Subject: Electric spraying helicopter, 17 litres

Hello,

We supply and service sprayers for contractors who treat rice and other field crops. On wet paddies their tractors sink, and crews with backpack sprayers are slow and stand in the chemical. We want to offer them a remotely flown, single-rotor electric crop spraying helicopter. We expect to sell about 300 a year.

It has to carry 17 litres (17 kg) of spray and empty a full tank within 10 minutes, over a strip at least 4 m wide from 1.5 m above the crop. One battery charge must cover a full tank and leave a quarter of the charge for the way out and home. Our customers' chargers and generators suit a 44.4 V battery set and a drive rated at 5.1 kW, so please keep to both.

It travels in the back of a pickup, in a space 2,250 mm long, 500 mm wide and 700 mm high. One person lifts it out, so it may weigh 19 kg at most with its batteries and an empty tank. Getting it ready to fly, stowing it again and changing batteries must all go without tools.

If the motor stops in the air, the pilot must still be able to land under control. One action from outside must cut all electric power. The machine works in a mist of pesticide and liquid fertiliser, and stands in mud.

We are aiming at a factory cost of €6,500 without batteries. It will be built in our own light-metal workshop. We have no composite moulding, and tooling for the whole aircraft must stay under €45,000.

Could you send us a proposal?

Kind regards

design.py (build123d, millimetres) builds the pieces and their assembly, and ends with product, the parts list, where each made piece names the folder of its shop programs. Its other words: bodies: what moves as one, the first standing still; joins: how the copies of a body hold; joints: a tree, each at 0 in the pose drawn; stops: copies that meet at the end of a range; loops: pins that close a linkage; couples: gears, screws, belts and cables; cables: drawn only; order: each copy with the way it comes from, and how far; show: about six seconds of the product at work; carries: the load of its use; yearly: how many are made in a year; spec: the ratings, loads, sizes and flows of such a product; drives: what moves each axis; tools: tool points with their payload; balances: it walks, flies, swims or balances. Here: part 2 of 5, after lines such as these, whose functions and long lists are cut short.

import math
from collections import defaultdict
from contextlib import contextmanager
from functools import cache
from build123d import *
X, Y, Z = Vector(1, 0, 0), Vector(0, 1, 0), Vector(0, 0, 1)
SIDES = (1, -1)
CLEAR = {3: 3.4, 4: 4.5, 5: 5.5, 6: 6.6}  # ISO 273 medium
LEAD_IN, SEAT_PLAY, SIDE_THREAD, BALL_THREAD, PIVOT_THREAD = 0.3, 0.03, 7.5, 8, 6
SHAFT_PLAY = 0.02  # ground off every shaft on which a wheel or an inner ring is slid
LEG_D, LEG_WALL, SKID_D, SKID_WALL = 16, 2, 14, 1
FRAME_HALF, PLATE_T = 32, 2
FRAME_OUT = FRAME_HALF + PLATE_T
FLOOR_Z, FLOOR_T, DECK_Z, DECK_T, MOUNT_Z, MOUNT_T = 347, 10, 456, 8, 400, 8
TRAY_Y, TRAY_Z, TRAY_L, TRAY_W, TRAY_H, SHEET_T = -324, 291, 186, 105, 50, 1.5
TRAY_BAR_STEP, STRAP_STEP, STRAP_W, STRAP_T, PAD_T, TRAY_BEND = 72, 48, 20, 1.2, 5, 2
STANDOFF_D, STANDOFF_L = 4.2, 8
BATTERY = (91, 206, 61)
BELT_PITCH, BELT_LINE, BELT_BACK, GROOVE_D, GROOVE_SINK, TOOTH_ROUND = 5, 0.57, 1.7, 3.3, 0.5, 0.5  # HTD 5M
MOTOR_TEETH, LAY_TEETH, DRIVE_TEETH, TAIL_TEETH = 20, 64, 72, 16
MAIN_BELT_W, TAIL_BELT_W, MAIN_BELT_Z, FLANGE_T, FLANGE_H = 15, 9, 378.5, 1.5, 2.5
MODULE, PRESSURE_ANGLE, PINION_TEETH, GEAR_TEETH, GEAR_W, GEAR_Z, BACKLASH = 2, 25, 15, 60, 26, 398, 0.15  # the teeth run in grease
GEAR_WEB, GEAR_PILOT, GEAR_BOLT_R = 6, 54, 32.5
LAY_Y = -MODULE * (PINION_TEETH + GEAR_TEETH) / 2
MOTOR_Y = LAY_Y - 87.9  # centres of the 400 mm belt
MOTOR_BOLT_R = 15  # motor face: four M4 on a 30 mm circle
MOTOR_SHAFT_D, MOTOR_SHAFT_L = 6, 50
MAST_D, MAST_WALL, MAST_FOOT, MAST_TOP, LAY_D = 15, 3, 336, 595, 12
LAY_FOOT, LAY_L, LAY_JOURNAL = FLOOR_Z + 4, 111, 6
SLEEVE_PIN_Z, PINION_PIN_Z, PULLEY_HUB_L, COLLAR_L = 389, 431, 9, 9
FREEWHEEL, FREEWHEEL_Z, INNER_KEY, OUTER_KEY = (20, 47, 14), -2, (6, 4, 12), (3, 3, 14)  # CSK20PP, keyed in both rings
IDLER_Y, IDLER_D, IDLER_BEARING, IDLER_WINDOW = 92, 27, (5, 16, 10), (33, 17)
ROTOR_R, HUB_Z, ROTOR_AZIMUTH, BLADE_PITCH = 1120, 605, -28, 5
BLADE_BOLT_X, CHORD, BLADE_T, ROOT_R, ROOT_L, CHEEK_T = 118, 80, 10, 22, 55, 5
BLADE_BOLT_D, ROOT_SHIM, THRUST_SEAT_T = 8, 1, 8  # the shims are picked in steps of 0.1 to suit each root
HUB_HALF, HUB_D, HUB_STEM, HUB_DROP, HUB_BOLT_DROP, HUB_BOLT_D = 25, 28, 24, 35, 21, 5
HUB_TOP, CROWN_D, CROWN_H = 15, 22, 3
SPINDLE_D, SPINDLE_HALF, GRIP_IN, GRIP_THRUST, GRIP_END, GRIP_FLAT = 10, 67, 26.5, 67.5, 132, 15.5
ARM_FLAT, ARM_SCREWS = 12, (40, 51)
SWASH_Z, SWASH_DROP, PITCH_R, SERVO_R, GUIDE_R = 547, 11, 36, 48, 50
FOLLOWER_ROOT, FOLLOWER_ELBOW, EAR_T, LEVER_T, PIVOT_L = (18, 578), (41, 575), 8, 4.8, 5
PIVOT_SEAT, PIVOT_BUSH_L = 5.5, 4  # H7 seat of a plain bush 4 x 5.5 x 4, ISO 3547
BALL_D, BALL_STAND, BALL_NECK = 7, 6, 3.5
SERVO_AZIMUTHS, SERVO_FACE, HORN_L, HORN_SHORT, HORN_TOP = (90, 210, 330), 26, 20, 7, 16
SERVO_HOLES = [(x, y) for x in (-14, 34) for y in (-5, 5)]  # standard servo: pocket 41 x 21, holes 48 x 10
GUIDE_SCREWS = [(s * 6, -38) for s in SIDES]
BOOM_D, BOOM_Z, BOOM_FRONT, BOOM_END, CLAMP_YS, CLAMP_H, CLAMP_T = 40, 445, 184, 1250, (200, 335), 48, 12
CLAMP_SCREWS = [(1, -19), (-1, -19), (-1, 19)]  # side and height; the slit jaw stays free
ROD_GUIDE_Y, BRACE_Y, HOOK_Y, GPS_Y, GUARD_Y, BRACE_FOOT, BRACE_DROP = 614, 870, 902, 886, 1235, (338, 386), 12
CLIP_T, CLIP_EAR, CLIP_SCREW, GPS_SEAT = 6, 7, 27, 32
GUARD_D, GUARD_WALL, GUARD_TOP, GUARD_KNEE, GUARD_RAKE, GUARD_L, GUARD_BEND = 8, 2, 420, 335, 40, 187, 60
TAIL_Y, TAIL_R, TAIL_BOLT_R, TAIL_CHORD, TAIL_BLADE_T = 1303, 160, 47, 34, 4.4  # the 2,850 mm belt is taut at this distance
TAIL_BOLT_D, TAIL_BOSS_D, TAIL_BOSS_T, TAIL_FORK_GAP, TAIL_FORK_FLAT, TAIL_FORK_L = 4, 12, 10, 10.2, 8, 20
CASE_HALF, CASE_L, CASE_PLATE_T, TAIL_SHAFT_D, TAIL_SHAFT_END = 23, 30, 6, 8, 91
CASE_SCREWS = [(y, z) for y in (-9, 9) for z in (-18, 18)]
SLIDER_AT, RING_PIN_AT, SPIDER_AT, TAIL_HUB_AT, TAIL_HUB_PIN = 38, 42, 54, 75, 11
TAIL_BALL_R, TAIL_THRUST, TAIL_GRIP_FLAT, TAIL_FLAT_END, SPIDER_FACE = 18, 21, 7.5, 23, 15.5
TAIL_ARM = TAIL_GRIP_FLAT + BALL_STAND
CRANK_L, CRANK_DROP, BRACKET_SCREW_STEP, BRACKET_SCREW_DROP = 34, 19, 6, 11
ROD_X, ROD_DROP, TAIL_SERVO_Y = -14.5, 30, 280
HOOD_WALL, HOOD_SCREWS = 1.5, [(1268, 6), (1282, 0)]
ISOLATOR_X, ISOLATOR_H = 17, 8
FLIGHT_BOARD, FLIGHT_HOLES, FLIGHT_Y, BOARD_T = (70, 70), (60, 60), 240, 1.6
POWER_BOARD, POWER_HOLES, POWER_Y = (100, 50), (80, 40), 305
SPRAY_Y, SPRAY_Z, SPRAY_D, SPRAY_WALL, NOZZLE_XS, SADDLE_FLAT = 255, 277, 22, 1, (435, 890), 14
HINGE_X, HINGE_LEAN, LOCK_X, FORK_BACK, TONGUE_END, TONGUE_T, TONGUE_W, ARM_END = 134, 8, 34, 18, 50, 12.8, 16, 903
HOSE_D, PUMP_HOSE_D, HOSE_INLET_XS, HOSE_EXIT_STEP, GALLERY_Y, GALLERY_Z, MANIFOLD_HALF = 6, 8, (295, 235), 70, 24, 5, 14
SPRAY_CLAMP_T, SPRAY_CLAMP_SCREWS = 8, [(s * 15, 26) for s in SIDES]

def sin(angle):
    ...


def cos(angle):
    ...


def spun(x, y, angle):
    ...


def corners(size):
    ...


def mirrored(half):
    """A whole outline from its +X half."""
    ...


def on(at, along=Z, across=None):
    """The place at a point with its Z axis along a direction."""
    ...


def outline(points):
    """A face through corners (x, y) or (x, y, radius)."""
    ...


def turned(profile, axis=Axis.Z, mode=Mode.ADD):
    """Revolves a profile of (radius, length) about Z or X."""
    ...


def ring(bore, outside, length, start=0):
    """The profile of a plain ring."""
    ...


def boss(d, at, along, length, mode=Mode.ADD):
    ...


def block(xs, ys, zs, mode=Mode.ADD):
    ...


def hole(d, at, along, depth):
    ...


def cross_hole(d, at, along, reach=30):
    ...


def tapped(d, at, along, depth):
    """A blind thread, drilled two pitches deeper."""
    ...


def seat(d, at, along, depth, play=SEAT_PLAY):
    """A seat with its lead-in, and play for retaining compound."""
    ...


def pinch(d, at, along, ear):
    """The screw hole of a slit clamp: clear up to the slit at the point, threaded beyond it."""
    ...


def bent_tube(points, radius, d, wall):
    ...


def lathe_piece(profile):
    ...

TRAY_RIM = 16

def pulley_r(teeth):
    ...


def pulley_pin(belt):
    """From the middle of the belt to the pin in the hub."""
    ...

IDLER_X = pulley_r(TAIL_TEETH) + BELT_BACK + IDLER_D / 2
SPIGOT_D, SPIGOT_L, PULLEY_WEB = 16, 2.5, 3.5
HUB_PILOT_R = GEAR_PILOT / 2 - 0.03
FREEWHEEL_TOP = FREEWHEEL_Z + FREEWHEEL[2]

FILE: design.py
OUTER_CLIP, INNER_CLIP, SEAT_TOP = (43.6, 48.2, 1.5), (19.2, 22.7, 1.2), FREEWHEEL_TOP + 3.5  # snap rings SB47 and SW20 over the freewheel
GEAR_HUB = [(21, -6), (37, -6), (37, 0), (HUB_PILOT_R, 0), (HUB_PILOT_R, SEAT_TOP - 0.5), (HUB_PILOT_R - 0.5, SEAT_TOP), (24, SEAT_TOP), (23.48, SEAT_TOP - 0.5), (23.48, FREEWHEEL_Z),
            (21, FREEWHEEL_Z)]  # the freewheel's seat, 0.04 tight
FREEWHEEL_SLEEVE = [(MAST_D / 2, -15), (12, -15), (12, FREEWHEEL_Z), (10.015, FREEWHEEL_Z), (10.015, SEAT_TOP - 0.5), (9.5, SEAT_TOP), (MAST_D / 2, SEAT_TOP)]  # 0.03 tight
INNER_KEY_AT, OUTER_KEY_AT = (MAST_D + INNER_KEY[1]) / 2, FREEWHEEL[1] / 2  # radii of the keys' middles
OUTER_KEYWAY, KEY_Z = OUTER_KEY_AT + OUTER_KEY[1] / 2 + 0.1, FREEWHEEL_Z + FREEWHEEL[2] / 2
MAST_COLLAR = [(MAST_D / 2, 0), (9.3, 0), (9.3, 1), (13, 1), (13, COLLAR_L - 0.5), (12.5, COLLAR_L), (MAST_D / 2, COLLAR_L)]
COLLAR_SCREW = 5
LAY_R, JOURNAL_R, MAST_R = (LAY_D - SHAFT_PLAY) / 2, 5.005, (MAST_D - SHAFT_PLAY) / 2  # journals 10 m5
LAYSHAFT = [(0, 0), (4.6, 0), (JOURNAL_R, 0.4), (JOURNAL_R, LAY_JOURNAL), (LAY_R, LAY_JOURNAL), (LAY_R, LAY_L - LAY_JOURNAL), (JOURNAL_R, LAY_L - LAY_JOURNAL), (JOURNAL_R, LAY_L - 0.4),
            (4.6, LAY_L), (0, LAY_L)]
LAY_PINS = (MAIN_BELT_Z - pulley_pin(MAIN_BELT_W), PINION_PIN_Z)
MAST_L, MAST_BORE = MAST_TOP - MAST_FOOT, MAST_D - 2 * MAST_WALL
MAST = [(MAST_BORE / 2, 0), (MAST_R - 0.5, 0), (MAST_R, 0.5), (MAST_R, MAST_L - 0.5), (MAST_R - 0.5, MAST_L), (MAST_BORE / 2, MAST_L)]
MAST_HOLES = [(5, SLEEVE_PIN_Z, X), (4, BOOM_Z - pulley_pin(TAIL_BELT_W), X), (HUB_BOLT_D, HUB_Z - HUB_BOLT_DROP, Y)]
IDLER_SPACER = ring(5.2, 8, DECK_Z - BOOM_Z - 5)
IDLER_SEAT, IDLER_RIM = (IDLER_BEARING[1] + SEAT_PLAY) / 2, IDLER_D / 2 + 2
IDLER_ROLLER = [(IDLER_SEAT + LEAD_IN, -6.5), (IDLER_RIM, -6.5), (IDLER_RIM, -5.5), (IDLER_D / 2, -5.5), (IDLER_D / 2, 5.5), (IDLER_RIM, 5.5), (IDLER_RIM, 6.5), (7, 6.5), (7, 5),
                (IDLER_SEAT, 5), (IDLER_SEAT, LEAD_IN - 6.5)]


def make_gear_hub():
    with BuildPart() as hub:
        turned(GEAR_HUB)
        turned(ring(*OUTER_CLIP, FREEWHEEL_TOP), mode=Mode.SUBTRACT)
        with PolarLocations(GEAR_BOLT_R, 6):
            Cylinder(2, 14, mode=Mode.SUBTRACT)
        block((0, OUTER_KEYWAY), (-OUTER_KEY[0] / 2, OUTER_KEY[0] / 2), (-20, 20), Mode.SUBTRACT)
    return hub.part


def make_freewheel_sleeve():
    with BuildPart() as sleeve:
        turned(FREEWHEEL_SLEEVE)
        turned(ring(*INNER_CLIP, FREEWHEEL_TOP), mode=Mode.SUBTRACT)
        cross_hole(5, (0, 0, SLEEVE_PIN_Z - GEAR_Z), X)
        with BuildSketch(Plane.YZ):  # the key lies in this slot, on the mast
            with Locations((0, KEY_Z)):
                SlotOverall(INNER_KEY[2], INNER_KEY[0], rotation=90)
        extrude(amount=FREEWHEEL[0], mode=Mode.SUBTRACT)
    return sleeve.part


def make_mast():
    with BuildPart() as mast:
        turned(MAST)
        for d, z, way in MAST_HOLES:
            cross_hole(d, (0, 0, z - MAST_FOOT), way)
        cross_hole(4, (0, 0, FLOOR_Z - COLLAR_SCREW - MAST_FOOT), Y)  # the lower collar's pin carries the lift here
    return mast.part


def make_mast_collar():
    with BuildPart() as collar:
        turned(MAST_COLLAR)
        hole(4, (0, 0, COLLAR_SCREW), X, MAST_D)
        cross_hole(4, (0, 0, COLLAR_SCREW), Y)
    return collar.part


def make_layshaft():
    with BuildPart() as shaft:
        turned(LAYSHAFT)
        for z in LAY_PINS:
            cross_hole(4, (0, 0, z - LAY_FOOT), X)
    return shaft.part


def make_idler_spacer():
    return lathe_piece(IDLER_SPACER)


def make_idler_roller():
    """Larger than the tail pulley; its flanges lead the belt on and off the mast's pulley."""
    return lathe_piece(IDLER_ROLLER)


# ---------------------------------------------------------------- swashplate and rotor head

def star(reach, width, disc, angles):
    """A disc with square-ended arms and rounded roots."""
    with BuildSketch(mode=Mode.PRIVATE) as face:
        Circle(disc / 2)
        for a, r in zip(angles, reach):
            Rectangle(r, width, rotation=a, align=(Align.MIN, Align.CENTER))
        fillet([v for v in face.vertices() if abs(math.hypot(v.X, v.Y) - disc / 2) < 0.01 and any(abs(abs(spun(v.X, v.Y, -a)[1]) - width / 2) < 0.01 for a in angles)], 3.5)
    return face.sketch


SWASH_CLIP, SWASH_CLIP_Z, RETAINER_R = (29, 33.6, 1.5), -SWASH_DROP - 5, 23.5  # snap ring SW30 under the bearing, three screws over it


def make_swash_inner():
    """The turning ring; its origin is the centre of the spherical bearing."""
    face = PITCH_R - BALL_STAND
    with BuildPart() as inner:
        extrude(star([face] * 4, 9, 35, range(0, 360, 90)), 4.5, both=True)
        boss(33, (0, 0, 0), -Z, SWASH_DROP - 3.5)
        boss(30 - SEAT_PLAY, (0, 0, 0), -Z, 1.5 - SWASH_CLIP_Z)  # bearing 6806
        turned(ring(*SWASH_CLIP, SWASH_CLIP_Z), mode=Mode.SUBTRACT)
        seat(26, (0, 0, 4.5), -Z, 9)  # spherical bearing 15 x 26
        cross_hole(24, (0, 0, 0), Z)
        for a in range(0, 360, 90):
            tapped(3, (*spun(face, 0, a), 0), -Vector(*spun(1, 0, a)), BALL_THREAD)
    return inner.part


GUIDE_PIN_ROOT, GUIDE_PIN_BOSS, GUIDE_PIN_L = 31, 36, 30


def make_swash_outer():
    face = SERVO_R - BALL_STAND
    with BuildPart() as outer:
        extrude(Plane.XY.offset(3.5) * star([face] * 3 + [GUIDE_PIN_BOSS], 9, 48, [*SERVO_AZIMUTHS, 270]), -8.5)
        seat(42, (0, 0, 3.5), -Z, 7)  # bearing 6806
        cross_hole(39, (0, 0, 0), Z)
        for a in SERVO_AZIMUTHS:
            tapped(3, (*spun(face, 0, a), 0), -Vector(*spun(1, 0, a)), BALL_THREAD)
            cross_hole(3, (*spun(RETAINER_R, 0, a), 0), Z)
        hole(4, (0, -GUIDE_PIN_BOSS, 0), Y, GUIDE_PIN_BOSS - GUIDE_PIN_ROOT)  # takes the shoulder of the guide screw
        tapped(3, (0, -GUIDE_PIN_ROOT, 0), Y, PIVOT_THREAD)
    return outer.part


GUIDE_W, GUIDE_H, GUIDE_FOOT, GUIDE_SLOT = 22, 57, 18, (72, 7.2)
GUIDE_ROLLER = [(2.05, -3), (5.5, -3), (5.5, -2), (3.5, -2), (3.5, 2), (5.5, 2), (5.5, 3), (2.05, 3)]


def make_guide_roller():  # slides on the outer ring's guide screw and runs in the guide's fork
    return lathe_piece(GUIDE_ROLLER)


def make_swash_guide():  # keeps the outer ring from turning
    t = PLATE_T
    with BuildPart() as guide:
        extrude(Plane.YZ * outline([(GUIDE_FOOT, 0), (GUIDE_FOOT, t), (0, t, t), (0, GUIDE_H), (-t, GUIDE_H), (-t, 0, 2 * t)]), GUIDE_W / 2, both=True)
        fillet(guide.edges().filter_by(Axis.Y).group_by(Axis.Z)[-1], 5)
        with BuildSketch(Plane.XZ):
            with Locations((0, GUIDE_H)):
                SlotCenterToCenter(*GUIDE_SLOT, rotation=90)
        extrude(amount=t, mode=Mode.SUBTRACT)
        for x, y in GUIDE_SCREWS:
            hole(CLEAR[3], (x, y + GUIDE_R, 0), Z, t)
    return guide.part


DAMPER_D, DAMPER_DEPTH, SPINDLE_SHIM_T = 18, 10, 1.8  # the shims squeeze the dampers, so that the spindle has no end float


def make_rotor_hub():
    """Its origin is the middle of the spindle, which lies along X."""
    ear_x, ear_z, stem = FOLLOWER_ROOT[0], FOLLOWER_ROOT[1] - HUB_Z, HUB_STEM / 2
    with BuildPart() as hub:
        boss(HUB_D, (-HUB_HALF, 0, 0), X, 2 * HUB_HALF)
        block((-stem, stem), (-stem, stem), (-HUB_DROP, HUB_TOP))
        boss(CROWN_D, (0, 0, HUB_TOP), Z, CROWN_H)
        block((-ear_x - 4.5, ear_x + 4.5), (-EAR_T / 2, EAR_T / 2), (ear_z - 4.5, ear_z + 4.5))
        cross_hole(12, (0, 0, 0), X)
        seat(MAST_D, (0, 0, -HUB_DROP), Z, MAST_TOP - HUB_Z + HUB_DROP + 1, play=0)
        cross_hole(HUB_BOLT_D, (0, 0, -HUB_BOLT_DROP), Y)  # reamed for the fitted bolt
        for s in SIDES:
            seat(DAMPER_D, (s * HUB_HALF, 0, 0), X * -s, DAMPER_DEPTH)
            cross_hole(3, (s * ear_x, 0, ear_z), Y)
    return hub.part


DAMPER = ring(SPINDLE_D - SHAFT_PLAY, DAMPER_D, DAMPER_DEPTH + 0.5)
SPINDLE_THREAD = 14
SPINDLE_R = (SPINDLE_D - SHAFT_PLAY) / 2
SPINDLE = [(0, -SPINDLE_HALF), (4.7, -SPINDLE_HALF), (SPINDLE_R, LEAD_IN - SPINDLE_HALF), (SPINDLE_R, SPINDLE_HALF - LEAD_IN), (4.7, SPINDLE_HALF), (0, SPINDLE_HALF)]
GRIP_SEAT, GRIP_FLOOR, GRIP_RELIEF, FORK_BORE = (19 + SEAT_PLAY) / 2, SPINDLE_HALF - 5, 17, 21.5
GRIP = [(9.8, GRIP_IN), (12.5, GRIP_IN), (13, GRIP_IN + 0.5), (13, 62), (17.5, 80), (17.5, GRIP_END - 6), (15, GRIP_END), (FORK_BORE / 2 + LEAD_IN, GRIP_END), (FORK_BORE / 2, GRIP_END - LEAD_IN),
        (FORK_BORE / 2, GRIP_THRUST), (GRIP_SEAT, GRIP_THRUST), (GRIP_SEAT, GRIP_FLOOR), (GRIP_RELIEF / 2, GRIP_FLOOR), (GRIP_RELIEF / 2, GRIP_FLOOR - 1), (5.5, GRIP_FLOOR - 1),
        (5.5, GRIP_IN + 6), (GRIP_RELIEF / 2, GRIP_IN + 6), (GRIP_RELIEF / 2, GRIP_IN + 5), (GRIP_SEAT, GRIP_IN + 5),
        (GRIP_SEAT, GRIP_IN + LEAD_IN)]  # seats of two bearings 6800 and a needle thrust bearing AXK0821 for the blade's 7 kN pull
ROOT_T = BLADE_T + 2 * CHEEK_T
FORK_GAP = ROOT_T + 2 * ROOT_SHIM  # wider than the bore, so that the tines are flat and whole at the bolt
THRUST_SEAT = ring(8.5, FORK_BORE - 0.1, THRUST_SEAT_T)


def make_thrust_seat():  # backs the needle bearing's washer over its whole face
    return lathe_piece(THRUST_SEAT)


def make_spindle():
    with BuildPart() as spindle:
        turned(SPINDLE)
        for s in SIDES:
            tapped(6, (0, 0, s * SPINDLE_HALF), Z * -s, SPINDLE_THREAD)
    return spindle.part


def make_blade_grip():
    with BuildPart() as grip:
        turned(GRIP, Axis.X)
        extrude(Plane.XZ * outline([(84, FORK_GAP / 2, 5.5), (84, -FORK_GAP / 2, 5.5), (140, -FORK_GAP / 2), (140, FORK_GAP / 2)]), 20, both=True, mode=Mode.SUBTRACT)
        block((60, 140), (-20, 20), (GRIP_FLAT, 20), Mode.SUBTRACT)
        block((60, 140), (-20, 20), (-20, -GRIP_FLAT), Mode.SUBTRACT)
        block((20, 58), (-20, -ARM_FLAT), (-10, 10), Mode.SUBTRACT)
        cross_hole(BLADE_BOLT_D + 0.1, (BLADE_BOLT_X, 0, 0), Z)
        for x in ARM_SCREWS:
            hole(3, (x, 0, 0), -Y, 15)
    return grip.part


ARM_FOOT = 6


def make_pitch_arm():
    """The link's bolt lies along the blade, so that the whole pitch range turns about it."""
    face, foot = BALL_STAND, -ARM_FLAT - ARM_FOOT
    with BuildPart() as arm:
        extrude(outline([(30, -ARM_FLAT), (56, -ARM_FLAT), (56, foot, 1.5), (34, foot, 5.5), (face + 8, 4 - PITCH_R, 6), (face + 8, -PITCH_R - 4.5, 1), (face, -PITCH_R - 4.5, 1),
                         (face, 8 - PITCH_R, 4)]), 4, both=True)
        hole(3, (face, -PITCH_R, 0), X, 8)
        for x in ARM_SCREWS:
            hole(CLEAR[3], (x, foot, 0), Y, ARM_FOOT)
    return arm.part


FOLLOWER_L = math.dist(FOLLOWER_ROOT, FOLLOWER_ELBOW)
EYE_L = 11


def make_follower_arm():
    with BuildPart() as arm:
        with BuildSketch():
            with Locations((FOLLOWER_L / 2, 0)):
                SlotCenterToCenter(FOLLOWER_L, 8)
        extrude(amount=LEVER_T)
        for x in (0, FOLLOWER_L):
            hole(PIVOT_SEAT, (x, 0, 0), Z, LEVER_T)
    return arm.part


def make_follower_eye():
    with BuildPart() as eye:
        extrude(outline([(-4, 4, 3.9), (-4, -4, 3.9), (EYE_L, -4), (EYE_L, 4)]), EAR_T / 2, both=True)
        cross_hole(3, (0, 0, 0), Z)
        tapped(3, (EYE_L, 0, 0), -X, 6)
    return eye.part


def aerofoil(x, chord, thickness, nose, tail=0.8):
    """A symmetric NACA section across X, its leading edge at y = -nose, with a blunt trailing edge."""
    stations = [(1 - cos(180 * k / 14)) / 2 for k in range(15)]
    half = [5 * thickness * (0.2969 * u ** 0.5 - 0.126 * u - 0.3516 * u ** 2 + 0.2843 * u ** 3 - 0.1036 * u ** 4) + u * tail / 2 for u in stations]
    upper, lower = ([Vector(x, u * chord - nose, s * h) for u, h in zip(stations, half)][1:] for s in SIDES)
    return Face(Wire([Edge.make_spline(upper), Edge.make_line(upper[-1], lower[-1]), Edge.make_spline(lower[::-1]), Edge.make_three_point_arc(lower[0], (x, -nose, 0), upper[0])]))


def root_section(x, half_width, thickness):
    return Face(Wire.make_polygon([(x, a * half_width, b * thickness / 2) for a, b in ((-1, 1), (1, 1), (1, -1), (-1, -1))]))


BLADE_L, BLADE_NOSE, BLADE_SHOULDER, BLADE_TIP, BUSH_D = ROTOR_R - BLADE_BOLT_X, ROOT_R, 150, 60, 12
SPAR_BACK, WEIGHT, WEIGHT_AT, WEIGHT_SLOT = 6, (910, 8, 4), (480, 8.5 - BLADE_NOSE), (920, 8.2)  # steel nose and light tail balance the blade on its pitch axis, against flutter
WEIGHT_PINS, WEIGHT_PIN_HOLE = (33, 47), 4.1  # two pins tie the bar to the root cheeks


def weight_pin_holes(origin=(0, 0)):
    for x in WEIGHT_PINS:
        cross_hole(WEIGHT_PIN_HOLE, (x - origin[0], WEIGHT_AT[1] - origin[1], 0), Z)


@cache
def blade_body():
    with BuildPart(mode=Mode.PRIVATE) as blade:
        extrude(outline([(-ROOT_R, ROOT_R, 20), (-ROOT_R, -ROOT_R, 20), (ROOT_L, -ROOT_R), (ROOT_L, ROOT_R)]), BLADE_T / 2, both=True)
        loft([root_section(ROOT_L, ROOT_R, BLADE_T), aerofoil(BLADE_SHOULDER, CHORD, 0.12 * CHORD, BLADE_NOSE, 1.2),
              aerofoil(BLADE_L - BLADE_TIP, CHORD, 0.12 * CHORD, BLADE_NOSE, 1.2), aerofoil(BLADE_L, 0.7 * CHORD, 0.07 * CHORD, 2, 1.2)], ruled=True)
        cross_hole(BUSH_D, (0, 0, 0), Z)
        weight_pin_holes()
    return blade.part


def weight_slot(mode):
    with BuildSketch(Plane.XY.offset(WEIGHT[2] / 2), mode=Mode.PRIVATE) as slot:
        with Locations(WEIGHT_AT):
            SlotOverall(*WEIGHT_SLOT)
    extrude(slot.sketch, -BLADE_T, mode=mode)


def behind_spar(mode):
    start = BLADE_SHOULDER + 5
    extrude(outline([(start, SPAR_BACK, 20), (BLADE_L + 1, SPAR_BACK), (BLADE_L + 1, CHORD), (start, CHORD)]), BLADE_T, both=True, mode=mode)


def make_main_blade():
    with BuildPart() as blade:
        add(blade_body())
        weight_slot(Mode.SUBTRACT)
        behind_spar(Mode.SUBTRACT)
    return blade.part


def make_trailing_edge():  # spruce, bonded to the spar with epoxy
    with BuildPart() as edge:
        add(blade_body())
        behind_spar(Mode.INTERSECT)
    return edge.part


def make_blade_weight():
    with BuildPart() as weight:
        Box(*WEIGHT)
        weight_pin_holes(WEIGHT_AT)
    return weight.part


def make_blade_filler():
    with BuildPart() as filler:
        add(blade_body())
        weight_slot(Mode.INTERSECT)
        with Locations(WEIGHT_AT):
            Box(WEIGHT[0], WEIGHT_SLOT[1] + 1, WEIGHT[2], mode=Mode.SUBTRACT)
    return filler.part


def make_root_cheek():
    with BuildPart() as cheek:
        r = ROOT_R - 1
        extrude(outline([(-r, r, 19), (-r, -r, 19), (ROOT_L, -r, 8), (ROOT_L, r, 8)]), CHEEK_T)
        hole(BUSH_D + 0.1, (0, 0, 0), Z, CHEEK_T)
        weight_pin_holes()
    return cheek.part


ROOT_BUSH = ring(BLADE_BOLT_D + 0.1, BUSH_D - 0.1, ROOT_T - 0.4, 0.2 - ROOT_T / 2)


def make_root_bush():
    return lathe_piece(ROOT_BUSH)


# ---------------------------------------------------------------- tail boom

SLIT, CLAMP_SCREW_X, CLAMP_SLIT_Y = 1.5, 26.5, 6


def make_boom_clamp():
    with BuildPart() as clamp:
        with BuildSketch():
            RectangleRounded(2 * FRAME_HALF, CLAMP_H, 1)
        extrude(amount=CLAMP_T / 2, both=True)
        seat(BOOM_D, (0, 0, -CLAMP_T / 2), Z, CLAMP_T)
        block((0, FRAME_HALF), (CLAMP_SLIT_Y - SLIT / 2, CLAMP_SLIT_Y + SLIT / 2), (-CLAMP_T, CLAMP_T), Mode.SUBTRACT)
        hole(CLEAR[4], (CLAMP_SCREW_X, CLAMP_SLIT_Y, 0), Y, CLAMP_H)
        tapped(4, (CLAMP_SCREW_X, CLAMP_SLIT_Y, 0), -Y, 8)
        for s, y in CLAMP_SCREWS:
            tapped(3, (s * FRAME_HALF, y, 0), X * -s, SIDE_THREAD)
        for s in SIDES:
            tapped(3, (s * ISOLATOR_X, CLAMP_H / 2, 0), -Y, 7)
    return clamp.part


def boom_ring():
    """The sketch of a slit ring round the boom, with its two ears on top."""
    with BuildSketch(mode=Mode.PRIVATE) as face:
        Circle(BOOM_D / 2 + 3.5)
        add(outline(mirrored([(CLIP_EAR, 0), (CLIP_EAR, CLIP_SCREW + 4, 1)])))
    return face.sketch


def open_ring():
    cross_hole(BOOM_D, (0, 0, 0), Z)
    block((-SLIT / 2, SLIT / 2), (0, 40), (-30, 30), Mode.SUBTRACT)


def make_rod_guide():
    with BuildPart() as guide:
        with BuildSketch():
            add(boom_ring())
            with Locations((ROD_X, 6 - ROD_DROP)):
                SlotCenterToCenter(12, 16, rotation=90)
        extrude(amount=CLIP_T)
        open_ring()
        hole(7, (ROD_X, -ROD_DROP, 0), Z, CLIP_T)
        pinch(3, (0, CLIP_SCREW, CLIP_T / 2), -X, CLIP_EAR)
    return guide.part


def make_arm_hooks():
    """The folded spray arms are sprung over the lips into these two hooks."""
    with BuildPart() as hooks:
        with BuildSketch():
            add(boom_ring())
            add(outline(mirrored([(0, -34), (5, -56, 40), (24, -88, 16), (46, -88, 14), (55, -73, 1.5), (51, -70, 1.5), (43, -83, 10), (27, -83, 11), (10, -54, 40), (6, -20)])))
        extrude(amount=CLIP_T)
        open_ring()
        pinch(3, (0, CLIP_SCREW, CLIP_T / 2), -X, CLIP_EAR)
    return hooks.part


COLLAR_T = 14


def make_brace_collar():
    """Drawn ears up; it is fitted ears down, and the flat opposite them carries the satellite receiver."""
    with BuildPart() as collar:
        with BuildSketch():
            add(boom_ring())
            add(outline(mirrored([(FRAME_OUT, BRACE_DROP - 5, 1), (FRAME_OUT, BRACE_DROP + 5, 1)])))
            add(outline(mirrored([(12, 0), (12, -GPS_SEAT, 1)])))
            offset(amount=3.1)
            offset(amount=-3.1)
        extrude(amount=COLLAR_T / 2, both=True)
        open_ring()
        pinch(3, (0, CLIP_SCREW, 0), X, CLIP_EAR)
        for s in SIDES:
            tapped(4, (s * FRAME_OUT, BRACE_DROP, 0), X * -s, 10)
    return collar.part


EYE_SHOULDER, EYE_FLAT = 13, 4
BRACE_EYE = [(0, -6), (4, -6), (5, -5), (5, EYE_SHOULDER - 1), (4, EYE_SHOULDER), (2.95, EYE_SHOULDER), (2.95, EYE_SHOULDER + 14.5), (2.45, EYE_SHOULDER + 15), (0, EYE_SHOULDER + 15)]


def make_brace_eye():
    with BuildPart() as eye:
        turned(BRACE_EYE)
        Box(2 * EYE_FLAT, 20, 80, mode=Mode.INTERSECT)
        cross_hole(CLEAR[4], (0, 0, 0), X)
    return eye.part


GUARD_PATH = [(0, 0, 0), (0, 0, GUARD_KNEE - GUARD_TOP), (0, GUARD_L * sin(GUARD_RAKE), GUARD_KNEE - GUARD_TOP - GUARD_L * cos(GUARD_RAKE))]


def make_tail_guard():
    with BuildPart() as guard:
        bent_tube(GUARD_PATH, GUARD_BEND, GUARD_D, GUARD_WALL)
    return guard.part


# ---------------------------------------------------------------- tail gear and rotor

CASE_PINCH, CASE_PINCH_STEP = 31, 8


def make_tail_case():
    h, e = CASE_HALF, CLIP_EAR
    with BuildPart() as case:
        extrude(outline(mirrored([(e, -40, 1), (e, -h, 5.2), (h, -h, 1), (h, h, 1), (e, h, 5.2), (e, CASE_PINCH + 4, 1)])), CASE_L / 2, both=True)
        open_ring()
        seat(BOOM_D, (0, 0, CASE_L / 2), -Z, CASE_L)
        hole(GUARD_D + 0.1, (0, GUARD_TOP - BOOM_Z, 0), -Y, 20)
        for s in SIDES:
            pinch(3, (0, CASE_PINCH, s * CASE_PINCH_STEP), -X, e)
            for z, y in CASE_SCREWS:
                tapped(3, (s * h, y, z), X * -s, 7)
    return case.part


def tail_plate(side):
    """X is the aircraft's y from the tail shaft, Y its height; the inner face lies on Z = 0."""
    front, way = GUARD_Y - TAIL_Y - CASE_L / 2, Z * side
    with BuildPart() as plate:
        extrude(outline([(front, CASE_HALF, 2), (front, -CASE_HALF, 2), (front + CASE_L, -CASE_HALF, 3), (-44, -17, 6), (13, -11, 10), (13, 11, 10), (front + CASE_L, CASE_HALF, 20)]), side * CASE_PLATE_T)
        hole(22, (front + 17, 0, 0), way, CASE_PLATE_T)
        seat(16, (0, 0, 0), way, 5)  # bearing 688
        hole(14, (0, 0, 0), way, CASE_PLATE_T)
        for y, z in CASE_SCREWS:
            hole(CLEAR[3], (GUARD_Y - TAIL_Y + y, z, 0), way, CASE_PLATE_T)
        if side > 0:
            for y, z in HOOD_SCREWS:
                hole(3, (y - TAIL_Y, z, 0), way, CASE_PLATE_T)
        else:
            for s in SIDES:
                hole(CLEAR[3], (s * BRACKET_SCREW_STEP - CRANK_L, -BRACKET_SCREW_DROP, 0), way, CASE_PLATE_T)
    return plate.part


def make_tail_plate_left():
    return tail_plate(1)


def make_tail_plate_right():
    return tail_plate(-1)


def make_crank_bracket():
    """Its origin is on the crank's pivot, at its underside."""
    foot = RING_PIN_AT - CASE_HALF - CASE_PLATE_T
    with BuildPart() as bracket:
        extrude(outline([(foot, 10), (4, 10, 2), (-4.5, 3, 3), (-4.5, -3, 3), (4, -10, 2), (foot, -10)]), 2 * CRANK_DROP)
        for s in SIDES:
            tapped(3, (0, 0, (1 + s) * CRANK_DROP), Z * -s, PIVOT_THREAD)
            tapped(3, (foot, s * BRACKET_SCREW_STEP, CRANK_DROP - BRACKET_SCREW_DROP), -X, 7)
    return bracket.part


YOKE_WEB, YOKE_ROUND, YOKE_H = (16, 22), 5.5, 2 * (CRANK_DROP + PIVOT_L - 0.1)


def make_bellcrank():
    """It straddles its bracket on two pivots; its yoke takes the pitch ring by a pin on either side, and so pushes it on the shaft's axis."""
    reach, (near, far) = RING_PIN_AT + ROD_X, YOKE_WEB
    with BuildPart() as crank:
        with BuildSketch():
            add(outline([(-4, -4, 3.9), (reach + 4, -4, 3.9), (reach + 4, 4, 3.9), (4, 4, 7.5), (4, CRANK_L + 5, 3.9), (-4, CRANK_L + 5, 3.9)]))
            with Locations((0, CRANK_L + 0.3)):
                SlotCenterToCenter(1.6, 4.1, rotation=90, mode=Mode.SUBTRACT)
        extrude(amount=YOKE_H)
        block((4, reach + 5), (-5, near), (LEVER_T, YOKE_H), Mode.SUBTRACT)
        for web, end in ((near, -5), (far, CRANK_L + 6)):
            mouth = [(web, LEVER_T, YOKE_ROUND), (web, YOKE_H - LEVER_T, YOKE_ROUND), (end, YOKE_H - LEVER_T), (end, LEVER_T)]
            extrude(Plane.YZ * outline(mouth), 5, both=True, mode=Mode.SUBTRACT)
        hole(PIVOT_SEAT, (0, 0, 0), Z, YOKE_H)
        hole(3, (reach, 0, 0), Z, LEVER_T)
    return crank.part


TAIL_SHAFT_FOOT = -CASE_HALF - CASE_PLATE_T
TAIL_SHAFT_R = (TAIL_SHAFT_D - SHAFT_PLAY) / 2
TAIL_SHAFT = [(0, TAIL_SHAFT_FOOT), (3.6, TAIL_SHAFT_FOOT), (TAIL_SHAFT_R, TAIL_SHAFT_FOOT + 0.4), (TAIL_SHAFT_R, TAIL_SHAFT_END - 0.4), (3.6, TAIL_SHAFT_END), (0, TAIL_SHAFT_END)]
TAIL_PINS = (-pulley_pin(TAIL_BELT_W), TAIL_HUB_AT + TAIL_HUB_PIN)
TAIL_PULLEY_ENDS = (pulley_pin(TAIL_BELT_W) + PULLEY_HUB_L / 2, TAIL_BELT_W / 2 + 1 + SPIGOT_L)
SHORT_SPACER, LONG_SPACER = (ring(8.1, 10.5, CASE_HALF - end) for end in TAIL_PULLEY_ENDS)
SLEEVE_CLIP, SLEEVE_GROOVE, SPIDER_BORE = (9.6, 12.2, 0.8), SPIDER_AT + 3 - SLIDER_AT, 10  # snap ring SW10 outside the spider
RING_CLIP, RING_CLIP_Z, RING_BACK = (12.9, 15.5, 1.1), -3.6, 4.8  # snap ring SB15 behind the pitch ring's bearing
SLEEVE_L = SLEEVE_GROOVE + 2.2
PITCH_SLEEVE = [(4.02, 0), (5.8, 0), (5.8, 1.5), (4.98, 1.5), (4.98, SLEEVE_L - LEAD_IN), (4.8, SLEEVE_L), (4.02, SLEEVE_L)]
TAIL_SEAT = (10 + SEAT_PLAY) / 2
TAIL_GRIP = [(5.2, 10.5), (7.5, 10.5), (8, 11), (8, 26), (9, 32), (9, 52), (7.5, 55), (5.2, 55), (TAIL_SEAT, 54.8), (TAIL_SEAT, TAIL_THRUST), (3, TAIL_THRUST), (3, 15), (4.2, 15), (4.2, 14.5),
             (TAIL_SEAT, 14.5), (TAIL_SEAT, 10.7)]  # seats of two MR105 and an F5-10M


def make_tail_shaft():
    with BuildPart() as shaft:
        turned(TAIL_SHAFT)
        for z in TAIL_PINS:
            cross_hole(3, (0, 0, z), X)
    return shaft.part


def make_short_spacer():
    return lathe_piece(SHORT_SPACER)


def make_long_spacer():
    return lathe_piece(LONG_SPACER)


def make_pitch_sleeve():
    with BuildPart() as sleeve:
        turned(PITCH_SLEEVE)
        turned(ring(*SLEEVE_CLIP, SLEEVE_GROOVE), mode=Mode.SUBTRACT)
    return sleeve.part


def make_pitch_ring():
    """Rides on the sleeve's bearing; the crank moves it by the pins in its two lugs."""
    with BuildPart() as collar:
        extrude(Plane.XY.offset(-RING_BACK) * star([CRANK_DROP] * 2, 7, 19, [90, 270]), RING_BACK + 3)
        seat(15, (0, 0, -RING_BACK), Z, RING_BACK + 1.5)  # bearing 6700
        turned(ring(*RING_CLIP, RING_CLIP_Z), mode=Mode.SUBTRACT)
        cross_hole(13.5, (0, 0, 0), Z)
        for s in SIDES:
            tapped(3, (0, s * CRANK_DROP, 0), Y * -s, 6.5)
    return collar.part


def make_pitch_spider():
    lobe = [(SPIDER_FACE, TAIL_ARM - 3.5), (SPIDER_FACE, TAIL_ARM + 3.5), (6, TAIL_ARM + 3.5, 3), (-5, 7, 3.5)]
    with BuildPart() as spider:
        extrude(outline([(*spun(*p[:2], a), *p[2:]) for a in range(0, 360, 90) for p in lobe]), 3, both=True)
        boss(11.8, (0, 0, 0), -Z, SPIDER_AT - SLIDER_AT - 5.5)
        cross_hole(SPIDER_BORE, (0, 0, 0), Z)
        for a in range(0, 360, 90):
            tapped(3, (*spun(SPIDER_FACE, TAIL_ARM, a), 0), -Vector(*spun(1, 0, a)), PIVOT_THREAD)
    return spider.part


TAIL_HUB_HALF = 10


def make_tail_hub():
    with BuildPart() as hub:
        with BuildSketch():
            RectangleRounded(2 * TAIL_HUB_HALF, 2 * TAIL_HUB_HALF, 4)
        extrude(amount=7, both=True)
        boss(16, (0, 0, 0), Z, TAIL_HUB_PIN + 4)
        cross_hole(TAIL_SHAFT_D, (0, 0, 0), Z)
        cross_hole(3, (0, 0, TAIL_HUB_PIN), X)
        cross_hole(4, (0, 0, 0), X)
        cross_hole(4, (0, 0, 0), Y)
    return hub.part


def make_tail_grip():
    with BuildPart() as grip:
        turned(TAIL_GRIP, Axis.X)
        with BuildSketch(Plane.XZ):
            with Locations((55, 0)):
                SlotOverall(2 * TAIL_FORK_L, TAIL_FORK_GAP)
        extrude(amount=10, both=True, mode=Mode.SUBTRACT)
        block((40, 60), (-10, 10), (TAIL_FORK_FLAT, 10), Mode.SUBTRACT)
        block((40, 60), (-10, 10), (-10, -TAIL_FORK_FLAT), Mode.SUBTRACT)
        block((0, TAIL_FLAT_END), (TAIL_GRIP_FLAT, 10), (-10, 10), Mode.SUBTRACT)
        cross_hole(TAIL_BOLT_D + 0.1, (TAIL_BOLT_R, 0, 0), Z)
        hole(3, (TAIL_BALL_R, 0, 0), Y, 10)
    return grip.part


TAIL_ROOT_R = 8


def make_tail_blade():
    r, length = TAIL_ROOT_R, TAIL_R - TAIL_BOLT_R - 2
    with BuildPart() as blade:
        extrude(outline([(-r, r, 6), (-r, -r, 6), (12, -r), (12, r)]), TAIL_BLADE_T / 2, both=True)
        loft([root_section(12, r, TAIL_BLADE_T), aerofoil(32, TAIL_CHORD, 4, 9, 0.9), aerofoil(length, TAIL_CHORD - 4, 3.2, 8, 0.9)], ruled=True)
        rim, end = TAIL_BOSS_D / 2, TAIL_BOSS_T / 2
        turned([(0, -end), (rim - 0.2, -end), (rim, 0), (rim - 0.2, end), (0, end)])  # the boss fills the fork
        cross_hole(TAIL_BOLT_D + 0.2, (0, 0, 0), Z)
    return blade.part


# ---------------------------------------------------------------- spray boom

CENTRE_HALF, ARM_START, PLUG_D, PLUG_L, STEM_HOLE = HINGE_X - FORK_BACK, HINGE_X + TONGUE_END, SPRAY_D - 2 * SPRAY_WALL - 0.1, 24, 6.2
SPRAY_PINCH, HOSE_SLOT = 20, (40, 8)
FORK_END, TONGUE_COLLAR, PLUG_BORE, PLUG_HOLLOW = LOCK_X + 9, 4, 15, 20


def make_spray_clamp():
    with BuildPart() as clamp:
        with BuildSketch():
            Circle(SPRAY_D / 2 + 3.5)
            add(outline(mirrored([(CLIP_EAR, -SPRAY_PINCH - 4, 1), (CLIP_EAR, 0), (11, 0), (19, 21, 5), (19, 31, 3)])))
            offset(amount=3.2)
            offset(amount=-3.2)
            Circle(SPRAY_D / 2, mode=Mode.SUBTRACT)
        extrude(amount=SPRAY_CLAMP_T / 2, both=True)
        block((-SLIT / 2, SLIT / 2), (-30, 0), (-10, 10), Mode.SUBTRACT)
        pinch(3, (0, -SPRAY_PINCH, 0), -X, CLIP_EAR)
        for x, y in SPRAY_CLAMP_SCREWS:
            cross_hole(3, (x, y, 0), Z)
    return clamp.part


def make_centre_tube():
    with BuildPart() as tube:
        turned(ring(SPRAY_D - 2 * SPRAY_WALL, SPRAY_D, 2 * CENTRE_HALF, -CENTRE_HALF), Axis.X)
        cross_hole(STEM_HOLE, (0, 0, 0), Z)
    return tube.part


def make_spray_arm_left():
    with BuildPart() as arm:
        turned(ring(SPRAY_D - 2 * SPRAY_WALL, SPRAY_D, ARM_END - ARM_START, ARM_START), Axis.X)
        for x in NOZZLE_XS:
            cross_hole(STEM_HOLE, (x, 0, 0), Z)
        with BuildSketch():
            with Locations(*[(x - HOSE_EXIT_STEP, 0) for x in NOZZLE_XS]):
                SlotOverall(*HOSE_SLOT)
        extrude(amount=SPRAY_D, mode=Mode.SUBTRACT)
        with BuildSketch(Plane.XZ):  # the hoses enter from behind
            with Locations(*[(x, 0) for x in HOSE_INLET_XS]):
                SlotOverall(*HOSE_SLOT)
        extrude(amount=-SPRAY_D, mode=Mode.SUBTRACT)
    return arm.part


def make_spray_arm_right():
    with BuildPart() as arm:
        add(make_spray_arm_left())
        mirror(about=Plane.YZ, mode=Mode.REPLACE)
    return arm.part


def make_hinge_fork():
    """Its origin is on the pivot; the wall at its front stops the spread arm."""
    h = SPRAY_D / 2
    with BuildPart() as fork:
        block((-FORK_BACK, FORK_END), (-h, h), (-h, h))
        fillet(fork.edges().filter_by(Axis.X), 2)
        slot = outline([(-14, TONGUE_T / 2 + 0.1, 3.2), (-14, -TONGUE_T / 2 - 0.1, 3.2), (60, -TONGUE_T / 2 - 0.1), (60, TONGUE_T / 2 + 0.1)])
        extrude(Plane.XZ.offset(TONGUE_W / 2) * slot, -SPRAY_D, mode=Mode.SUBTRACT)
        boss(PLUG_D, (-FORK_BACK, 0, 0), -X, PLUG_L)
        hole(PLUG_BORE, (-FORK_BACK - PLUG_L, 0, 0), X, PLUG_HOLLOW)
        for x in (0, LOCK_X):
            cross_hole(6.1, (x, 0, 0), Z)
    return fork.part

def make_hinge_tongue():
    w = TONGUE_W / 2
    with BuildPart() as tongue:
        extrude(outline([(-w, w, w - 0.01), (-w, -w, w - 0.01), (TONGUE_END, -w), (TONGUE_END, w)]), TONGUE_T / 2, both=True)
        boss(SPRAY_D, (TONGUE_END, 0, 0), -X, TONGUE_COLLAR)
        boss(PLUG_D, (TONGUE_END, 0, 0), X, PLUG_L)
        hole(PLUG_BORE, (TONGUE_END + PLUG_L, 0, 0), -X, PLUG_HOLLOW)
        for x in (0, LOCK_X):
            cross_hole(6.1, (x, 0, 0), Z)
        cross_hole(10, (LOCK_X / 2, 0, 0), Z)
    return tongue.part


SADDLE_BORE = SPRAY_D / 2 + 0.1
NOZZLE_SADDLE = [(SADDLE_BORE, -14), (14, -14), (15, -13), (15, 13), (14, 14), (SADDLE_BORE, 14)]
TIP_CAP = [(SADDLE_BORE, -14), (14, -14), (15, -13), (15, 17), (11, 22), (0, 22), (0, 16), (SADDLE_BORE, 16)]


def nozzle_seat(profile):
    with BuildPart() as saddle:
        turned(profile, Axis.X)
        Box(60, 40, 2 * SADDLE_FLAT, mode=Mode.INTERSECT)
        cross_hole(STEM_HOLE, (0, 0, 0), Z)
    return saddle.part


def make_nozzle_saddle():
    return nozzle_seat(NOZZLE_SADDLE)


def make_tip_cap():
    return nozzle_seat(TIP_CAP)


def make_manifold():  # seats the middle nozzle and splits the pump's flow five ways through M5 ports
    h = SADDLE_FLAT
    with BuildPart() as manifold:
        extrude(Plane.YZ * outline([(-h, h, 6), (-h, -h, 6), (GALLERY_Y + 7, -h, 2), (GALLERY_Y + 7, h, 2)]), MANIFOLD_HALF, both=True)
        cross_hole(2 * SADDLE_BORE, (0, 0, 0), X)
        cross_hole(STEM_HOLE, (0, 0, 0), Z)
        cross_hole(5, (0, GALLERY_Y, 0), Z)
        for s in SIDES:
            cross_hole(5, (0, GALLERY_Y, s * GALLERY_Z), X)
    return manifold.part


# ---------------------------------------------------------------- circuit boards

def bare_board(size, holes):
    with BuildPart() as board:
        with BuildSketch():
            Rectangle(*size)
            with Locations(*corners(holes)):
                Circle(1.6, mode=Mode.SUBTRACT)
        extrude(amount=BOARD_T)
    return board.part


def make_flight_board():
    return bare_board(FLIGHT_BOARD, FLIGHT_HOLES)


def make_power_board():
    return bare_board(POWER_BOARD, POWER_HOLES)


# ---------------------------------------------------------------- bought parts

def hexagon(across_flats, start, length, mode=Mode.ADD):
    extrude(Plane.XY.offset(start) * outline([spun(across_flats / 2 / cos(30), 0, a) for a in range(0, 360, 60)]), length, mode=mode)


def make_cap_screw(d, length):  # ISO 4762
    head, key = {3: (5.5, 2.5), 4: (7, 3), 5: (8.5, 4), 6: (10, 5), 8: (13, 6)}[d]
    with BuildPart() as screw:
        turned([(0, -length), (d / 2, -length), (d / 2, 0), (head / 2, 0), (head / 2, d), (0, d)])
        hexagon(key, d / 2, d, Mode.SUBTRACT)
    return screw.part


def make_button_screw(d, length):  # ISO 7380
    with BuildPart() as screw:
        turned([(0, -length), (d / 2, -length), (d / 2, 0), (0.95 * d, 0), (0.95 * d, 0.1 * d), (0.72 * d, 0.38 * d), (0.4 * d, 0.55 * d), (0, 0.55 * d)])
        hexagon((d + 1) / 2, 0.15 * d, d, Mode.SUBTRACT)
    return screw.part


def make_set_screw(d, length):  # ISO 4026
    with BuildPart() as screw:
        turned([(0, -length), (0.38 * d, -length), (d / 2, 0.12 * d - length), (d / 2, 0), (0, 0)])
        hexagon(d / 2, -d / 2, d, Mode.SUBTRACT)
    return screw.part


def make_shoulder_screw(d, length, thread, thread_l=5, play=0.04):  # shoulder f9, or g6 on a fitted bolt
    head, height = {4: (7, 3), 5: (9, 4), 8: (13, 5.5)}[d]
    with BuildPart() as screw:
        turned([(0, -length - thread_l), (thread / 2, -length - thread_l), (thread / 2, -length), ((d - play) / 2, -length), ((d - play) / 2, 0), (head / 2, 0), (head / 2, height), (0, height)])
        hexagon(d / 2, height - d / 2, d, Mode.SUBTRACT)
    return screw.part


def make_tapping_screw():
    return lathe_piece([(0, -9.5), (0.3, -9.5), (1.45, -7.2), (1.45, 0), (2.75, 0), (2.75, 1.4), (1.8, 2.4), (0, 2.4)])


def make_lock_nut(d):  # ISO 10511
    flats, body, height = {3: (5.5, 2.4, 4), 4: (7, 3.2, 5), 5: (8, 4.7, 6.2), 6: (10, 5.2, 7), 8: (13, 6.8, 9.2)}[d]
    with BuildPart() as nut:
        hexagon(flats, 0, body)
        boss(0.9 * flats, (0, 0, 0), Z, height)
        hole(d, (0, 0, 0), Z, height)
    return nut.part


def make_thumb_screw():  # frees the canopy without tools
    return lathe_piece([(0, -16), (2, -16), (2, 0), (5, 0), (5, 4.5, 1), (0, 4.5)])


def make_jam_nut():  # ISO 4032 M3
    with BuildPart() as nut:
        hexagon(5.5, 0, 2.4)
        hole(3, (0, 0, 0), Z, 2.4)
    return nut.part


def make_ring(bore, outside, length, start=0):
    """Pins, rods, tubes, shims and washers."""
    return lathe_piece(ring(bore, outside, length, start))


def make_dowel(d, length):  # ISO 2338
    r = d / 2
    return lathe_piece([(0, 0), (r - LEAD_IN, 0), (r, LEAD_IN), (r, length - LEAD_IN), (r - LEAD_IN, length), (0, length)])


def make_pivot_bush():  # bore E10 once it is pressed in
    bore, r = 2.01, PIVOT_SEAT / 2 + 0.025
    return lathe_piece([(bore, 0), (r - LEAD_IN / 2, 0), (r, LEAD_IN), (r, PIVOT_BUSH_L), (bore, PIVOT_BUSH_L)])


def make_snap_ring(bore, outside, thickness):
    with BuildPart() as clip:
        turned(ring(bore, outside, thickness))
        block((-outside, 0), (-1.25, 1.25), (0, thickness), Mode.SUBTRACT)
    return clip.part


def make_spring_pin(d, length):  # ISO 8752, as it sits, sprung a tenth smaller in its hole
    with BuildPart() as pin:
        turned(ring(0.6 * d, d, length))
        block((0, d), (-0.1, 0.1), (0, length), Mode.SUBTRACT)
    return pin.part


def make_inner_ring(bore, outside, width):
    return make_ring(bore, bore + 0.32 * (outside - bore), width)


def make_outer_ring(bore, outside, width):
    return make_ring(bore + 0.32 * (outside - bore) + 0.4, outside, width)


def make_standoff():
    return make_ring(3, STANDOFF_D, STANDOFF_L)


def make_grommet(bore, groove, wall, lip, nose):
    r, g = bore / 2, groove / 2
    return lathe_piece([(r, -nose), (g + 0.3, -nose), (g + 1.1, 0), (g, 0), (g, wall), (g + 1.5, wall), (g + 1.5, wall + lip), (r, wall + lip)])


def make_freewheel_ring(race, key, radius):
    with BuildPart() as keyed:
        add(race(*FREEWHEEL))
        with Locations((radius, 0, 0)):
            Box(key[1] + 0.2, key[0], 3 * FREEWHEEL[2], mode=Mode.SUBTRACT)
    return keyed.part


def make_key(width, height, length):  # DIN 6885 A
    with BuildPart() as key:
        with BuildSketch(Plane.YZ):
            SlotOverall(length, width, rotation=90)
        extrude(amount=height / 2, both=True)
    return key.part


def make_skid_plug():
    r, rib = SKID_D / 2, SKID_D / 2 - SKID_WALL + 0.03
    return lathe_piece([(0, -10), (rib - 0.6, -10), (rib, -9), (rib, 0), (r, 0), (r, 5, 4), (0, 5)])


def make_isolator():
    return lathe_piece([(0, -6), (1.5, -6), (1.5, 0), (5, 0), (4.2, ISOLATOR_H / 2), (5, ISOLATOR_H), (1.5, ISOLATOR_H), (1.5, 2.5), (0, 2.5)])


def make_swash_ball():  # its E10 bore slides on the mast
    with BuildPart() as ball:
        Sphere(11)
        Box(30, 30, 12, mode=Mode.INTERSECT)
        cross_hole(MAST_D + 0.06, (0, 0, 0), Z)
    return ball.part


def make_swash_race():
    with BuildPart() as race:
        Cylinder(13, 9)
        Sphere(11.04, mode=Mode.SUBTRACT)
    return race.part


def make_link_ball():
    with BuildPart() as ball:
        Sphere(BALL_D / 2)
        turned([(0, -BALL_STAND), (2.8, -BALL_STAND), (2.1, -4), (2.1, BALL_NECK), (0, BALL_NECK)])
        cross_hole(3.1, (0, 0, 0), Z)
    return ball.part


ROD_END_L = 15


def make_rod_end():
    with BuildPart() as end:
        Cylinder(5, 3)
        turned([(0, 4), (1.4, 4), (2.6, 7), (2.6, ROD_END_L), (0, ROD_END_L)], Axis.X)
        Sphere(BALL_D / 2 + 0.04, mode=Mode.SUBTRACT)
        hole(3, (ROD_END_L, 0, 0), -X, 8)
    return end.part


TAIL_BALL = Vector(TAIL_BALL_R, TAIL_ARM * cos(BLADE_PITCH), TAIL_HUB_AT - TAIL_ARM * sin(BLADE_PITCH))
TAIL_LINK_PIVOT = Vector(TAIL_BALL_R, TAIL_ARM, SPIDER_AT)


def make_tail_link():
    length = (TAIL_BALL - TAIL_LINK_PIVOT).length
    with BuildPart() as link:
        Cylinder(5, 3)
        block((0, length), (-2, 2), (-1.4, 1.4))
        boss(7, (length, -LEVER_T / 2, 0), Y, LEVER_T)
        Sphere(BALL_D / 2 + 0.04, mode=Mode.SUBTRACT)
        cross_hole(4, (length, 0, 0), Y)
    return link.part


SERVO_TAB = 2.5


def make_servo_case():
    """Its origin is on the output axis, at the underside of the tabs."""
    with BuildPart() as case:
        with BuildSketch(Plane.XY.offset(-28)):
            with Locations((10, 0)):
                RectangleRounded(40, 20, 2)
        extrude(amount=37)
        block((-17, 37), (-9, 9), (0, SERVO_TAB))
        boss(13, (0, 0, 0), Z, 11)
        hole(6.1, (0, 0, 3), Z, 10)
        for x, y in SERVO_HOLES:
            hole(CLEAR[3], (x, y, 0), Z, SERVO_TAB)
    return case.part


def make_servo_output():
    return lathe_piece([(0, 3), (3, 3), (3, 14.5), (1.5, 14.5), (1.5, 8), (0, 8)])


def make_servo_horn():
    with BuildPart() as horn:
        extrude(Plane.XY.offset(HORN_TOP) * outline([(-5.5, 5.8, 5), (-5.5, -5.8, 5), (HORN_L + 3.5, -3.3, 3), (HORN_L + 3.5, 3.3, 3)]), -4.5)
        hole(6, (0, 0, 14.5), -Z, 5)  # 25-tooth spline
        cross_hole(3.2, (0, 0, 0), Z)
        for x in (HORN_SHORT, HORN_L):
            cross_hole(3, (x, 0, 0), Z)
    return horn.part


MOTOR_BOLTS = [spun(MOTOR_BOLT_R, 0, a) for a in range(45, 360, 90)]


def make_motor_stator():
    with BuildPart() as stator:
        turned([(3.05, 0), (24, 0), (28.3, 5), (28.3, 11), (23, 11), (23, 66), (3.05, 66)])
        for x, y in MOTOR_BOLTS:
            hole(4, (x, y, 0), Z, 10)
    return stator.part


def make_motor_rotor():
    shaft = (MOTOR_SHAFT_D - SHAFT_PLAY) / 2
    with BuildPart() as rotor:
        turned([(0, -MOTOR_SHAFT_L), (shaft, -MOTOR_SHAFT_L), (shaft, 66.1), (23.5, 66.1), (23.5, 12), (28.3, 12), (28.3, 70), (22, 75.5), (0, 75.5)])
        block((2.5, 4), (-3, 3), (-18, -12), Mode.SUBTRACT)  # flat under the set screw
        with Locations((0, 0, 71)), PolarLocations(15, 8):
            Cylinder(4, 10, mode=Mode.SUBTRACT)  # blower
    return rotor.part


def make_main_belt():  # the back of the belt; its teeth lie in the grooves
    small, large, span = pulley_r(MOTOR_TEETH), pulley_r(LAY_TEETH), LAY_Y - MOTOR_Y
    lean = math.degrees(math.asin((large - small) / span))
    with BuildPart() as belt:
        for grow, mode in ((BELT_BACK, Mode.ADD), (0, Mode.SUBTRACT)):
            (ax, ay), (bx, by) = spun(large + grow, 0, -lean), spun(small + grow, 0, -lean)
            with BuildSketch():
                with BuildLine():
                    ThreePointArc((ax, ay), (0, large + grow), (-ax, ay))
                    ThreePointArc((bx, by - span), (0, -span - small - grow), (-bx, by - span))
                    for s in SIDES:
                        Line((s * ax, ay), (s * bx, by - span))
                make_face()
            extrude(amount=MAIN_BELT_W / 2, both=True, mode=mode)
    return belt.part


def make_tail_belt():  # round the mast's pulley, between the idlers, then a quarter twist down the boom
    large, small, t, w = pulley_r(DRIVE_TEETH), pulley_r(TAIL_TEETH), BELT_BACK, TAIL_BELT_W
    leave = math.degrees(math.atan2(IDLER_Y, IDLER_X) - math.acos((large + t + IDLER_D / 2) / math.hypot(IDLER_X, IDLER_Y)))
    with BuildPart() as belt:
        with BuildSketch():
            with BuildLine():
                for grow in (0, t):
                    ax, ay = spun(large + grow, 0, leave)
                    ThreePointArc((ax, ay), (0, -large - grow), (-ax, ay))
                    wrap = [Vector(IDLER_X, IDLER_Y) - Vector(*spun(IDLER_D / 2 + t - grow, 0, a)) for a in (leave, leave / 2, 0)]
                    for s in SIDES:
                        Line((s * ax, ay), (s * wrap[0].X, wrap[0].Y))
                        ThreePointArc(*[(s * p.X, p.Y) for p in wrap])
                for s in SIDES:
                    Line((s * small, IDLER_Y), (s * (small + t), IDLER_Y))
            make_face()
        extrude(amount=w / 2, both=True)
        for s in SIDES:
            start, end = Vector(s * (small + t / 2), IDLER_Y, 0), Vector(0, TAIL_Y, -s * (small + t / 2))
            strand = outline([(-t / 2, -w / 2), (t / 2, -w / 2), (t / 2, w / 2), (-t / 2, w / 2)])
            loft([on(start + (end - start) * k / 6, Y, (cos(15 * k), 0, -sin(15 * k))) * strand for k in range(7)], ruled=True)
        with BuildSketch(Plane.YZ):
            with Locations((TAIL_Y, 0)):
                Circle(small + t)
                Circle(small, mode=Mode.SUBTRACT)
                Rectangle(40, 40, align=(Align.MIN, Align.CENTER), mode=Mode.INTERSECT)
        extrude(amount=w / 2, both=True)
    return belt.part


def make_case(size, radius):
    """A plain housing that stands on Z = 0."""
    with BuildPart() as case:
        Box(*size, align=(Align.CENTER, Align.CENTER, Align.MIN))
        fillet(case.edges().filter_by(Axis.Y), radius)
    return case.part


PACKS_TOP = SHEET_T + PAD_T + 2 * BATTERY[2]


def make_battery_strap():
    with BuildPart() as strap:
        for t, mode in ((STRAP_T, Mode.ADD), (0, Mode.SUBTRACT)):
            loop = mirrored([(TRAY_W / 2 + t, -t, TRAY_BEND + SHEET_T + t), (TRAY_W / 2 + t, TRAY_RIM + 2), (BATTERY[0] / 2 + t, PACKS_TOP / 3), (BATTERY[0] / 2 + t, PACKS_TOP + t, 4 + t)])
            extrude(Plane.XZ * outline(loop), STRAP_W / 2, both=True, mode=mode)
    return strap.part
